Technicians who build and service small gas and vacuum lines need to join plain 1/4 in tube to equipment that ends in an O-ring face seal. The face joint is opened often, in tight panels, and the line must then lift out sideways without being sprung apart. The tube end is made once, on site, with hand spanners only: no welding, flaring or threading.

The product is a straight adapter. One end is the female half of the face seal joint; the other grips and seals the tube.

**It must mate with**
- a stainless male body with a 9/16-18 UNF thread and a flat end, whose groove carries an AS568-010 FKM ring (6.07 × 1.78 mm)
- stainless tube to ASTM A269, 6.35 mm outside, walls up to 1.65 mm, 200 HV at most
- standard inch spanners

It carries nitrogen, argon and helium. The made-up face joint must be open to a helium leak test.

| Target | Value |
|---|---|
| Working pressure | 700 bar, wall stress at most 2/3 of yield |
| Tube retention | four times working pressure |
| Vacuum | 10⁻⁶ mbar |
| Temperature | −23 to 204 °C, the ring's limits |
| Flow | 20 standard l/min nitrogen, at most 25 m/s at atmospheric pressure |
| Sealing face to outer end, tube not yet tightened | at most 50 mm |
| Tube insertion (site cutting tables) | 15.2 ± 0.3 mm |
| Clearance to lift out sideways, joint undone | nothing proud of the sealing face; any coupling part at least 3 mm behind it |
| Mass | at most 50 g |
| Works cost | at most €20 |
| Volume | 5,000 a year |

The maker is a general fittings works with presses, machining centres, bar lathes, grinding and lapping, and several kinds of welding. Its suppliers offer castings, forgings, moulded rubber, sintered parts, plating and general heat treatment.

## Design

### What pressure does to a quarter-inch line
The O-ring seals out to 9.63 mm, so the face joint is parted by 70 MPa × 72.8 mm² = 5.1 kN. The tube is pushed out by 70 × 31.7 mm² = 2.2 kN. At four times the working pressure that becomes 280 × 31.7 = 8.9 kN.

Flow sets the bore. At 25 m/s, 20 l/min needs 4.1 mm. I take 4.6 mm, which gives 20 m/s and is no narrower than tube with a 0.89 mm wall.

### Getting a captive nut onto the adapter
The coupling nut needs a shoulder behind the sealing head, and the head has to pass the nut's 12.9 mm thread bore. The other end needs a spanner hexagon. A 12.7 mm hexagon is 14.7 mm across its corners, so a nut that slid over it would have no shoulder left to pull a 12.5 mm head.

- **One piece with a split ring behind the head.** The ring would carry the full 5.1 kN and could be lost in service.
- **A gland with a plain tail, held in a tube union.** The head and the nut's end wall take 7.3 mm, the nut's retreat 12.5 mm and two insertions 30.4 mm. That is 50.2 mm before the union's own middle, over the limit, and it adds another swaged seal.
- **Two pieces welded after the nut is on.** This is the choice. It gives 45.4 mm and no extra joint to loosen.

The gland has a 12.5 mm head and a 7.7 mm neck. The body has a stub of the same 7.7 mm, a hexagon, and the tube end.

### The neck and its weld
The stress at the bore of a closed tube is √3·p·D²/(D² − d²). For 7.7 over 4.6 mm at 700 bar that is 189 MPa. Annealed 316 yields at 205 MPa, which allows only 137. Bar strain hardened to 515 MPa allows 343, but only until it is welded.

A weld in 316 is soft again. At 204 °C its metal yields at about 148 MPa, which allows 99. At 700 bar the formula tends to 121 MPa however thick the wall, so a thicker neck can't cure it. A thicker neck also eats the nut's shoulder. I keep 7.7 mm and make gland and body of super duplex 2507, which owes no strength to strain hardening. It yields at 550 MPa cold and about 400 at 204 °C, which allows 367 and 267.

The weld is made by laser, not TIG, to keep heat off the lapped face and the captive nut: 1.5 mm wide, full penetration, no filler. It is shielded and purged with nitrogen, because molten super duplex loses some of its own, and toughness with it. A spigot 6.16 mm across and 0.5 mm long centres the body in the gland's 6.2 mm recess and melts into the weld, so the weld leaves no crevice for vacuum work. The weld is flush, because the nut slides over it. The seam lies 6 mm from the hexagon and 7.5 mm from the nut slid forward, which leaves the beam a clear way in.

### A face joint that opens sideways
The gland's face is flat from 5.0 to 12.1 mm diameter and lapped; the ring needs 6.07 to 9.63. The mate's flat end meets it metal to metal, so the mate's groove sets the squeeze.

The nut's shoulder bears on the back of the head between 8.8 and 12.1 mm: 5.1 kN on 54 mm² is 94 MPa. Made up, the nut's mouth is 9.5 mm ahead of the face. It can slide back 13.2 mm, until its rear edge meets a small boss on the body. The mouth is then 3.7 mm behind the face.

Two 1.5 mm ports sit level with the closed joint and open into the thread relief, so helium can be sprayed in or sniffed there.

The nut is 11/16 in hexagon bar. At the relief and ports about 94 mm² remains, so the pull is 54 MPa from pressure alone. Tightening must clamp the face with more than 5.1 kN, hot and cold; that preload isn't set, and its torque and stress have to be worked out. Bar of 3/4 in would add 5.5 g, most of the mass allowance left, for strength that pressure doesn't need.

### Gripping and sealing are two jobs
A single ferrule must be hard enough to bite the tube and soft enough to seal on the body. I split the work.

The front ferrule is 316. Its 7.3 mm nose meets a 20° cone in the body, while its own flank is 15°, so contact starts at the nose. It closes on the tube and makes both seals.

The back ferrule grips. Its nose runs into a 30° cone in the rear of the front ferrule and is turned inward. It must be much harder than a 200 HV tube. A carburised case on 316 would be harder still, but it is a specialist process outside general heat treatment and would strain the cost. 17-4PH aged to 44 HRC, about 430 HV, is hard right through. It sits behind the seals, so it isn't wetted.

The tube nut runs on a 7/16-20 UNF thread and is turned 1 1/4 turns past finger tight, which is 1.59 mm. Its mouth is 4.9 mm from the body's hexagon beforehand and 3.3 mm after, so it never bottoms. The turn count ends the stroke.

Heavy-wall tube may need about 19 kN of pull-up. Both nuts are 316 bar strain hardened to 515 MPa. The tube nut's end wall is 3.5 mm thick where the back ferrule's flange bears, so it shears at 192 MPa against 297 at yield. A wall of 2.3 mm would shear at 291, and one that gives way frees the tube under pressure.

### Threads that must not seize
Stainless on stainless galls. Both nuts are silver plated inside, 5 µm thick, on threads and shoulders and away from the gas. Silver also survives 204 °C.

### Six pieces off the lathe
At 5,000 a year, tooling for forged or sintered blanks is hard to repay, and sintered 316 would lose the strain hardening. All six pieces are turned from bar. The body and nuts start as hexagon bar, so no flats are milled. Electropolished 316L would add cost that inert gases don't call for; passivated bar serves.

Turning asks for thread reliefs, and for related faces to be cut in one chucking: seat, socket and thread in the body; pocket, drive face and thread in the tube nut. Nothing is bought in finished. The ring belongs to the mate.

### Building it
1. Clean all pieces after plating and ageing.
2. Slide the coupling nut over the gland's neck, mouth toward the sealing face.
3. Seat the body's spigot in the gland, purge, weld, brush off the heat tint, passivate in citric acid, which spares the nut's silver, and leak test.
4. Drop in the front ferrule, nose first, then the back ferrule.
5. Run the tube nut on finger tight, cap and bag.

### Verdict against the brief
| Target | Verdict |
|---|---|
| 700 bar, 2/3 of yield, bar metal | Met for pressure alone: 232 MPa over the 6.5 mm socket, with the thread's root taken as 9.4 mm, against 367 cold and 267 hot. The seat's wall, which the ferrules also wedge outward, is to be worked out at 19 kN of pull-up, then tested |
| The same, weld metal | To be tested: 189 MPa against 367 cold and 267 hot, if the weld yields like its bar |
| Tube retention, 2,800 bar | To be tested; estimate 2,860 at worst tolerances |
| 10⁻⁶ mbar | To be tested |
| −23 to 204 °C | No organic material of our own; hot strength, and the weld's toughness at −23 °C, to be tested |
| Flow speed | Met, 20 m/s against 25 |
| Length | Met, 45.4 mm against 50 |
| Insertion | 15.2 mm as drawn; ±0.3 isn't shown until the tolerances of socket, seat, ferrules and nut are added up |
| Clearance to lift out | Met, the nut's mouth draws back to 3.7 mm behind the face, against 3 |
| Mass | Met, 44 g against 50 |
| Mates, spanners | 11/16, 1/2 and 9/16 in flats; thread and face to the given sizes, to be proved on real mates, as we have no gauges |
| Helium test | Met, two ports level with the closed joint |
| Cost | Not costed, to be done against €20 before release; hexagon bar and simple ageing serve it, super duplex adds to it |

Weak spots:

- **Weld.** Without filler it cools fast and may hold too much ferrite, which makes it brittle. Before release, trial welds must prove that it yields like the bar, and its toughness at −23 °C. With the bar's yield I estimate collapse at 2,380 bar at 204 °C, below the 2,800 of tube retention. The socket alone gives 2,340 cold, so the tube nut's support must be worked out. The buyer must be asked whether 2,800 applies hot; if so, the neck must be thicker.
- **Tube nut.** The 19 kN of pull-up is an estimate, and the end wall yields at about 29 kN. The force must be measured with 1.65 mm tube before release. The torque may reach 18 to 23 N m, so I allow for 23, with a second spanner on the body.
- **Ferrule gap.** Of 1.18 mm between the front ferrule and the back one's flange, as little as 0.26 may be left after pull-up, and 0.06 at worst tolerances, where the nut's pocket lead-in also touches the front ferrule's rim. The lead-in must go deeper and the back ferrule's 1.7 mm neck be lengthened.
- **Thread engagement.** It is short, 0.5 to 0.6 diameters. In the tube nut, 19 kN on half a 9.9 mm cylinder 5.7 mm long is 214 MPa of shear in the body's thread, against 318 at yield.
- **Galling.** The coupling nut's shoulder on the gland needs a wear test.

design.py (build123d, millimetres) builds the pieces and their assembly, and ends with product, the parts list, where each made piece names the folder of its shop programs. Its other words: bodies: what moves as one, the first standing still; joins: how the copies of a body hold; joints: a tree, each at 0 in the pose drawn; stops: copies that meet at the end of a range; followers: pushed along until they touch; order: each copy with the way it comes from, and how far; show: about six seconds of the product at work; stands: false if it is held, hung or bolted down; comes_out: pulls right out; pushed: stays until it is moved on; part_of: the larger machine; yearly: how many are made in a year; spec: the ratings, loads, sizes and flows of such a product.

FILE: design.py
"""O-ring face seal gland welded to a twin-ferrule tube fitting, 1/4 x 1/4 in."""
from math import cos, radians, tan

from build123d import *


# Line sizes
LENGTH = 45.4  # seal face to the end of the tube nut, finger tight
BORE = 4.6  # flow passage
TUBE_BORE = 6.5  # takes 1/4 in tube to ASTM A269
INSERTION = 15.2  # end of the tube nut to the tube stop
SEAL_THREAD, SEAL_PITCH, SEAL_MINOR = 14.29, 1.411, 12.9  # 9/16-18 UNF, ASME B1.1
TUBE_THREAD, TUBE_PITCH, TUBE_MINOR = 11.11, 1.27, 9.9  # 7/16-20 UNF, ASME B1.1
THREAD_PLAY = 0.04  # off each thread, for the class 2A allowance of 0.033 and the silver in the nuts
PULL_UP = 450  # 1 1/4 turns past finger tight swage the ferrules onto the tube
EDGE, FINE_EDGE = 0.2, 0.1  # edge breaks
NUT_BEVEL, BODY_BEVEL = 65, 75  # cones that take the corners off the hexagons, to the axis

# Female nut, from its mouth
NUT_FLATS, NUT_HEX_LENGTH, NUT_LENGTH = 17.46, 13.8, 16.8
NUT_COLLAR = 17.1
NUT_MOUTH = 15.2
NUT_THREAD_LENGTH = 8.4
NUT_RELIEF, NUT_RELIEF_WIDTH = 14.5, 3
NUT_DEPTH = 14.3  # to the shoulder that pulls the gland
NUT_HOLE, NUT_HOLE_CHAMFER = 8, 0.4  # clears the neck and its fillet
PORT, PORT_AT = 1.5, 9.5  # leak-test port, level with the seal face when made up

# Gland, from its seal face, which is flat for an AS568-010 O-ring (6.07 x 1.78)
HEAD, NECK = 12.5, 7.7
HEAD_LENGTH, HEAD_FILLET = 4.8, 0.4
GLAND_LENGTH = 14.8  # to the flush weld, which lies 6 from the body's hexagon and 7.5 from the nut slid forward
SPIGOT, SPIGOT_LENGTH, SPIGOT_PLAY = 6.2, 0.5, 0.04  # centres the body in the gland and melts into the weld

# Body, from the tip of its spigot
STUB_LENGTH = 6.5  # to the hexagon
BOSS, BOSS_LENGTH = 8.4, 0.3
BODY_FLATS, BODY_HEX_LENGTH, BODY_FACE = 12.7, 5.8, 12.5
UNDERCUT, UNDERCUT_WIDTH = 9.4, 2.5
BODY_LENGTH = 22.5
SEAT_MOUTH, SEAT_ANGLE = 8.4, 20  # cone for the front ferrule

# Ferrules, from their noses
FERRULE, FERRULE_NOSE = 9.2, 7.3  # each nose stays on its cone through the pull-up
FRONT_LENGTH, FRONT_ANGLE = 4.55, 15
CAM_MOUTH, CAM_ANGLE = 7.9, 30  # cone that turns the back ferrule's nose inward
BACK_LENGTH, BACK_NOSE_ANGLE = 2.8, 25
BACK_NECK, BACK_NECK_LENGTH = 7.8, 1.7  # keeps the flange off the swaged front ferrule
LEAD_IN, LEAD_ANGLE = 7.3, 30  # rear mouth of the back ferrule, which finds the tube when the nut is eased

# Tube nut, from its mouth
TUBE_NUT_FLATS, TUBE_NUT_HEX_LENGTH, TUBE_NUT_LENGTH = 14.29, 9.3, 13.9  # end wall for 19 kN of pull-up
TUBE_NUT_FACE, TUBE_NUT_MOUTH = 14.1, 11.8
TUBE_NUT_COLLAR, TUBE_NUT_CHAMFER = 13.7, 0.5
TUBE_NUT_THREAD_LENGTH = 6.2
TUBE_NUT_RELIEF, TUBE_NUT_RELIEF_WIDTH = 11.3, 2  # room for the 1 1/4 turn pull-up
POCKET, POCKET_AT = 9.35, 9.7  # keeps the back ferrule in line with the tube hole
DRIVE_ANGLE = 75  # face that drives the back ferrule, to the axis

FACE_DEPTH = 5.3
BODY_TURN = 22


def taper(large, small, angle=45):
    """Length of a cone between two diameters, at an angle to the axis."""
    return (large - small) / 2 / tan(radians(angle))


def corners(flats):
    """A hexagon's size across its corners."""
    return flats / cos(radians(30))


# Places along the axis, finger tight: each nose touches its cone
BODY_AT = FACE_DEPTH + GLAND_LENGTH - SPIGOT_LENGTH
BODY_END = BODY_AT + BODY_LENGTH
FRONT_AT = BODY_END - taper(SEAT_MOUTH, FERRULE_NOSE, SEAT_ANGLE)
BACK_AT = FRONT_AT + FRONT_LENGTH - taper(CAM_MOUTH, FERRULE_NOSE, CAM_ANGLE)
TUBE_NUT_AT = FACE_DEPTH + LENGTH - TUBE_NUT_LENGTH
DRIVE_DEPTH = BACK_AT + BACK_LENGTH + taper(LEAD_IN, TUBE_BORE, DRIVE_ANGLE) - TUBE_NUT_AT
POCKET_MOUTH = POCKET_AT - taper(TUBE_MINOR, POCKET, LEAD_ANGLE)
FLANGE_RIM = FERRULE - 2 * FINE_EDGE
FLANGE_END = BACK_LENGTH - taper(FLANGE_RIM, LEAD_IN, DRIVE_ANGLE)
TUBE_STOP = FACE_DEPTH + LENGTH - INSERTION - BODY_AT
BOSS_AT = STUB_LENGTH - BOSS_LENGTH
HEX_END = STUB_LENGTH + BODY_HEX_LENGTH
THREAD_START = HEX_END + UNDERCUT_WIDTH
THREAD_CHAMFER = taper(TUBE_THREAD, UNDERCUT)
AXIS_HEIGHT = NUT_FLATS / 2

# Travel of the nuts
NUT_FORWARD = NUT_DEPTH - HEAD_LENGTH - FACE_DEPTH
NUT_BACK = BODY_AT + BOSS_AT - NUT_LENGTH
TUBE_NUT_OFF = 360 * (BODY_END - TUBE_NUT_AT) / TUBE_PITCH

# Length of cone ahead of each nose, and the share of the pull-up that falls between the ferrules
SEAT_ROOM = taper(FERRULE_NOSE, TUBE_BORE, SEAT_ANGLE)
CAM_ROOM = taper(FERRULE_NOSE, TUBE_BORE, CAM_ANGLE)
CAM_STROKE = PULL_UP / 360 * TUBE_PITCH * CAM_ROOM / (SEAT_ROOM + CAM_ROOM)

UP = (Align.CENTER, Align.CENTER, Align.MIN)


def half_section(*points):
    """A sketch to revolve about z, from (diameter, z) corners."""
    with BuildSketch(Plane.XZ) as sketch:
        with BuildLine():
            Polyline([(d / 2, z) for d, z in points], close=True)
        make_face()
    return sketch.sketch


def rim(piece, d, z):
    """The round edge of that diameter at that height."""
    circles = piece.edges().filter_by(GeomType.CIRCLE)
    return circles.filter_by(lambda e: abs(2 * e.radius - d) + abs(e.arc_center.Z - z) < 0.001)


def hexagon(flats, length, front, rear, bevel):
    """Hexagon bar, its corners bevelled down to a round face at each end."""
    over = corners(flats) + 1
    with BuildPart() as bar:
        with BuildSketch():
            RegularPolygon(flats / 2, 6, major_radius=False)
        extrude(amount=length)
        revolve(half_section((0, 0), (front, 0), (over, taper(over, front, bevel)),
                             (over, length - taper(over, rear, bevel)), (rear, length), (0, length)),
                Axis.Z, mode=Mode.INTERSECT)
    return bar.part


def make_female_nut():
    with BuildPart() as nut:
        add(hexagon(NUT_FLATS, NUT_HEX_LENGTH, NUT_COLLAR, NUT_COLLAR, NUT_BEVEL))
        Cylinder(NUT_COLLAR / 2, NUT_LENGTH, align=UP)
        Hole(NUT_HOLE / 2)
        # Chamber for the gland head, thread and relief
        Cylinder(SEAL_MINOR / 2, NUT_DEPTH, align=UP, mode=Mode.SUBTRACT)
        Cylinder(SEAL_THREAD / 2, NUT_THREAD_LENGTH, align=UP, mode=Mode.SUBTRACT)
        with Locations((0, 0, NUT_THREAD_LENGTH)):
            Cylinder(NUT_RELIEF / 2, NUT_RELIEF_WIDTH, align=UP, mode=Mode.SUBTRACT)
        chamfer(rim(nut, SEAL_THREAD, 0), taper(NUT_MOUTH, SEAL_THREAD))
        chamfer(rim(nut, NUT_HOLE, NUT_DEPTH), NUT_HOLE_CHAMFER)
        chamfer(rim(nut, NUT_HOLE, NUT_LENGTH) + rim(nut, NUT_COLLAR, NUT_LENGTH), EDGE)
        with Locations(Location((0, 0, PORT_AT), (90, 0, 0))):
            Cylinder(PORT / 2, corners(NUT_FLATS), mode=Mode.SUBTRACT)
    return nut.part


def make_gland():
    with BuildPart() as gland:
        Cylinder(HEAD / 2, HEAD_LENGTH, align=UP)
        Cylinder(NECK / 2, GLAND_LENGTH, align=UP)
        with Locations((0, 0, GLAND_LENGTH)):
            CounterBoreHole(BORE / 2, SPIGOT / 2, SPIGOT_LENGTH)
        fillet(rim(gland, NECK, HEAD_LENGTH), HEAD_FILLET)
        chamfer(rim(gland, HEAD, 0) + rim(gland, HEAD, HEAD_LENGTH) + rim(gland, BORE, 0), EDGE)
        chamfer(rim(gland, SPIGOT, GLAND_LENGTH), FINE_EDGE)
    return gland.part


def make_body():
    with BuildPart() as body:
        # Spigot, weld stub, boss and hexagon
        Cylinder((SPIGOT - SPIGOT_PLAY) / 2, SPIGOT_LENGTH, align=UP)
        chamfer(rim(body, SPIGOT - SPIGOT_PLAY, 0), FINE_EDGE)
        revolve(half_section((0, SPIGOT_LENGTH), (NECK, SPIGOT_LENGTH), (NECK, BOSS_AT - taper(BOSS, NECK)),
                             (BOSS, BOSS_AT), (BOSS, STUB_LENGTH), (0, STUB_LENGTH)), Axis.Z)
        add(Pos(Z=STUB_LENGTH) * hexagon(BODY_FLATS, BODY_HEX_LENGTH, BODY_FACE, BODY_FACE, BODY_BEVEL))
        # Undercut and thread
        revolve(half_section((0, HEX_END), (UNDERCUT, HEX_END), (UNDERCUT, THREAD_START),
                             (TUBE_THREAD, THREAD_START + THREAD_CHAMFER),
                             (TUBE_THREAD, BODY_LENGTH - THREAD_CHAMFER),
                             (UNDERCUT, BODY_LENGTH), (0, BODY_LENGTH)), Axis.Z)
        # Passage, tube socket and ferrule seat
        Hole(BORE / 2)
        with Locations((0, 0, BODY_LENGTH)):
            CounterSinkHole(TUBE_BORE / 2, SEAT_MOUTH / 2, BODY_LENGTH - TUBE_STOP, 2 * SEAT_ANGLE)
    return body.part


def make_front_ferrule():
    with BuildPart() as ferrule:
        revolve(half_section((0, 0), (FERRULE_NOSE, 0), (FERRULE, taper(FERRULE, FERRULE_NOSE, FRONT_ANGLE)),
                             (FERRULE, FRONT_LENGTH), (0, FRONT_LENGTH)), Axis.Z)
        with Locations((0, 0, FRONT_LENGTH)):
            CounterSinkHole(TUBE_BORE / 2, CAM_MOUTH / 2, counter_sink_angle=2 * CAM_ANGLE)
    return ferrule.part


def make_back_ferrule():
    with BuildPart() as ferrule:
        revolve(half_section((TUBE_BORE, 0), (FERRULE_NOSE, 0),
                             (BACK_NECK, taper(BACK_NECK, FERRULE_NOSE, BACK_NOSE_ANGLE)),
                             (BACK_NECK, BACK_NECK_LENGTH), (FERRULE, BACK_NECK_LENGTH),
                             (FERRULE, FLANGE_END - FINE_EDGE), (FLANGE_RIM, FLANGE_END), (LEAD_IN, BACK_LENGTH),
                             (TUBE_BORE, BACK_LENGTH - taper(LEAD_IN, TUBE_BORE, LEAD_ANGLE))), Axis.Z)
    return ferrule.part


def make_tube_nut():
    with BuildPart() as nut:
        add(hexagon(TUBE_NUT_FLATS, TUBE_NUT_HEX_LENGTH, TUBE_NUT_FACE, TUBE_NUT_COLLAR, NUT_BEVEL))
        Cylinder(TUBE_NUT_COLLAR / 2, TUBE_NUT_LENGTH, align=UP)
        Hole(TUBE_BORE / 2)
        # Ferrule cavity with its pocket and drive face, thread and relief
        revolve(half_section((0, 0), (TUBE_MINOR, 0), (TUBE_MINOR, POCKET_MOUTH), (POCKET, POCKET_AT),
                             (POCKET, DRIVE_DEPTH - taper(POCKET, TUBE_BORE, DRIVE_ANGLE)),
                             (TUBE_BORE, DRIVE_DEPTH), (0, DRIVE_DEPTH)), Axis.Z, mode=Mode.SUBTRACT)
        Cylinder(TUBE_THREAD / 2, TUBE_NUT_THREAD_LENGTH, align=UP, mode=Mode.SUBTRACT)
        with Locations((0, 0, TUBE_NUT_THREAD_LENGTH)):
            Cylinder(TUBE_NUT_RELIEF / 2, TUBE_NUT_RELIEF_WIDTH, align=UP, mode=Mode.SUBTRACT)
        chamfer(rim(nut, TUBE_THREAD, 0), taper(TUBE_NUT_MOUTH, TUBE_THREAD))
        chamfer(rim(nut, TUBE_NUT_COLLAR, TUBE_NUT_LENGTH), TUBE_NUT_CHAMFER)
        chamfer(rim(nut, TUBE_BORE, TUBE_NUT_LENGTH), EDGE)
    return nut.part


def on_axis(x):
    return [x, 0, AXIS_HEIGHT]


if __name__ == "__main__":
    assembly = Compound(children=[
        Location(on_axis(BODY_AT), (0, 90, 30 + BODY_TURN)) * make_body(),  # Body-1
        Location(on_axis(FACE_DEPTH), (0, 90, 0)) * make_gland(),  # Gland-1
        Location(on_axis(0), (0, 90, 30)) * make_female_nut(),  # Female nut-1
        Location(on_axis(FRONT_AT), (0, 90, 0)) * make_front_ferrule(),  # Front ferrule-1
        Location(on_axis(BACK_AT), (0, 90, 0)) * make_back_ferrule(),  # Back ferrule-1
        Location(on_axis(TUBE_NUT_AT), (0, 90, 30)) * make_tube_nut(),  # Tube nut-1
    ])

# O-ring and ferrule fittings serve inert gas lines in passivated 316; electropolished 316L is for metal-gasket ones.
MATERIAL = "stainless steel 316"  # strain hardened to ASTM A479 level 2, yield 515 MPa; the plain grade
# The back ferrule, which is not wetted, is twice as hard as the tube: aged to H900, 44 HRC, yield 1170 MPa.
BITE_MATERIAL = "stainless steel 17-4PH"
# Gland and body are super duplex, which owes no strength to strain hardening: yield 550 MPa, about 400 at 204 C.
WELD_MATERIAL = "stainless steel 2507"
WETTED = ["Gland-1", "Body-1", "Front ferrule-1"]
BAR = 700  # working pressure
PULL_UP_TORQUE = 23  # N m, the most for heavy-wall tube, with a second wrench on the body
PARTING_FORCE = 5100  # N, working pressure over the O-ring

product = {
    "name": "O-ring face seal welded gland to tube fitting, 1/4 x 1/4 in",
    "yearly": 5000,
    # The nuts are silvered inside only, against galling of their threads and shoulders
    "pieces": {
        "Body": {"folder": "body", "material": WELD_MATERIAL, "finish": "stainless steel",
                 "threads": [{"male": True, "d": TUBE_THREAD, "pitch": TUBE_PITCH,
                              "from": [0, 0, BODY_LENGTH], "to": [0, 0, THREAD_START]}]},
        "Gland": {"folder": "gland", "material": WELD_MATERIAL, "finish": "stainless steel"},
        "Female nut": {"folder": "female_nut", "material": MATERIAL, "finish": "stainless steel", "inside": "silver",
                       "threads": [{"male": False, "d": SEAL_THREAD, "pitch": SEAL_PITCH,
                                    "from": [0, 0, 0], "to": [0, 0, NUT_THREAD_LENGTH]}]},
        "Front ferrule": {"folder": "front_ferrule", "material": MATERIAL, "finish": "stainless steel"},
        "Back ferrule": {"folder": "back_ferrule", "material": BITE_MATERIAL, "finish": "stainless steel"},
        "Tube nut": {"folder": "tube_nut", "material": MATERIAL, "finish": "stainless steel", "inside": "silver",
                     "threads": [{"male": False, "d": TUBE_THREAD, "pitch": TUBE_PITCH,
                                  "from": [0, 0, 0], "to": [0, 0, TUBE_NUT_THREAD_LENGTH]}]},
    },
    "bodies": {"fitting": ["Body-1", "Gland-1"], "female nut": ["Female nut-1"], "tube nut": ["Tube nut-1"],
               "front ferrule": ["Front ferrule-1"], "back ferrule": ["Back ferrule-1"]},
    # Full-penetration laser butt weld under nitrogen, 1.5 wide and flush, with no filler. If it yields like its bar,
    # the neck gives way at 3270 bar cold, 2380 at 204 C.
    "joins": [["Gland-1", "Body-1", "weld"]],
    "joints": [
        # On the line's male body, which carries the O-ring, the nut screws forward and its thread holds it
        {"name": "swivel", "type": "turn-slide", "on": "fitting", "moves": "female nut",
         "at": on_axis(NUT_DEPTH), "axis": [1, 0, 0], "range": [-NUT_FORWARD, NUT_BACK]},
        # Finger tight at 0, as supplied. The count of turns ends the pull-up; there is no hard stop.
        {"name": "grip", "type": "screw", "on": "fitting", "moves": "tube nut", "pitch": TUBE_PITCH,
         "at": on_axis(TUBE_NUT_AT), "axis": [1, 0, 0], "range": [-PULL_UP, TUBE_NUT_OFF], "comes_out": True},
        # The ferrules also turn until they are swaged, and come out only once the nut is off
        {"name": "seal", "type": "slide", "on": "fitting", "moves": "front ferrule",
         "at": on_axis(FRONT_AT), "axis": [1, 0, 0], "range": [-SEAT_ROOM, BACK_LENGTH], "comes_out": True},
        {"name": "bite", "type": "slide", "on": "front ferrule", "moves": "back ferrule",
         "at": on_axis(BACK_AT), "axis": [1, 0, 0], "range": [-CAM_ROOM, BACK_LENGTH], "comes_out": True},
    ],
    # The nut pushes the front ferrule through the back one: of its 1.6 the seat takes 1.0 and the cam 0.6.
    "followers": [{"joint": "seal", "between": ["Back ferrule-1", "Tube nut-1"], "pushed": True}],
    "stops": [
        {"joint": "swivel.slide", "at": -NUT_FORWARD, "between": ["Female nut-1", "Gland-1"]},
        {"joint": "swivel.slide", "at": NUT_BACK, "between": ["Female nut-1", "Body-1"]},
    ],
    "order": [
        {"put": ["Gland-1"]},
        {"put": ["Female nut-1"], "from": [1, 0, 0], "travel": 30},
        {"put": ["Body-1"], "from": [1, 0, 0], "travel": 15},
        {"put": ["Front ferrule-1"], "from": [1, 0, 0], "travel": 15},
        {"put": ["Back ferrule-1"], "from": [1, 0, 0], "travel": 15},
        {"put": ["Tube nut-1"], "from": [1, 0, 0], "travel": 20},
    ],
    "show": [
        {"move": {"swivel.slide": NUT_BACK}, "seconds": 1},
        {"move": {"swivel.slide": 0}, "seconds": 0.7},
        {"move": {"swivel.slide": -NUT_FORWARD, "swivel.turn": -360 * NUT_FORWARD / SEAL_PITCH}, "seconds": 2},
        {"move": {"grip": -PULL_UP, "bite": -CAM_STROKE}, "seconds": 2.3},
    ],
    "stands": False,
    "part_of": "gas line",
    "spec": {
        # The flat O-ring face seal shares thread and bore with the beaded metal-gasket kind, but doesn't mate with it.
        "mates": [["Female nut-1", "9/16-18 UNF"],
                  ["Gland-1", "O-ring face seal 1/4 female", on_axis(FACE_DEPTH), [-1, 0, 0]],
                  ["Body-1", "twin-ferrule socket 6.35", on_axis(BODY_END), [1, 0, 0]]],
        "wetted": WETTED, "vacuum": WETTED, "mbar": 1e-6, "meets": ["N2", "Ar", "He"],
        "bar": BAR, "range_c": [-23, 204], "grams": 44,
        "size": [FACE_DEPTH + LENGTH, corners(NUT_FLATS), NUT_FLATS],
        "flows": [{"of": "nitrogen", "bar": BAR, "bore": BORE,
                   "in": on_axis(FACE_DEPTH + 1), "out": on_axis(BODY_AT + TUBE_STOP - 1)}],
        "loads": [{"in": "Gland-1", "bar": BAR}, {"in": "Body-1", "bar": BAR},
                  {"joint": "grip", "newton_metres": PULL_UP_TORQUE},
                  {"on": "Female nut-1", "newtons": PARTING_FORCE, "way": [-1, 0, 0], "at": on_axis(0)}],
    },
}
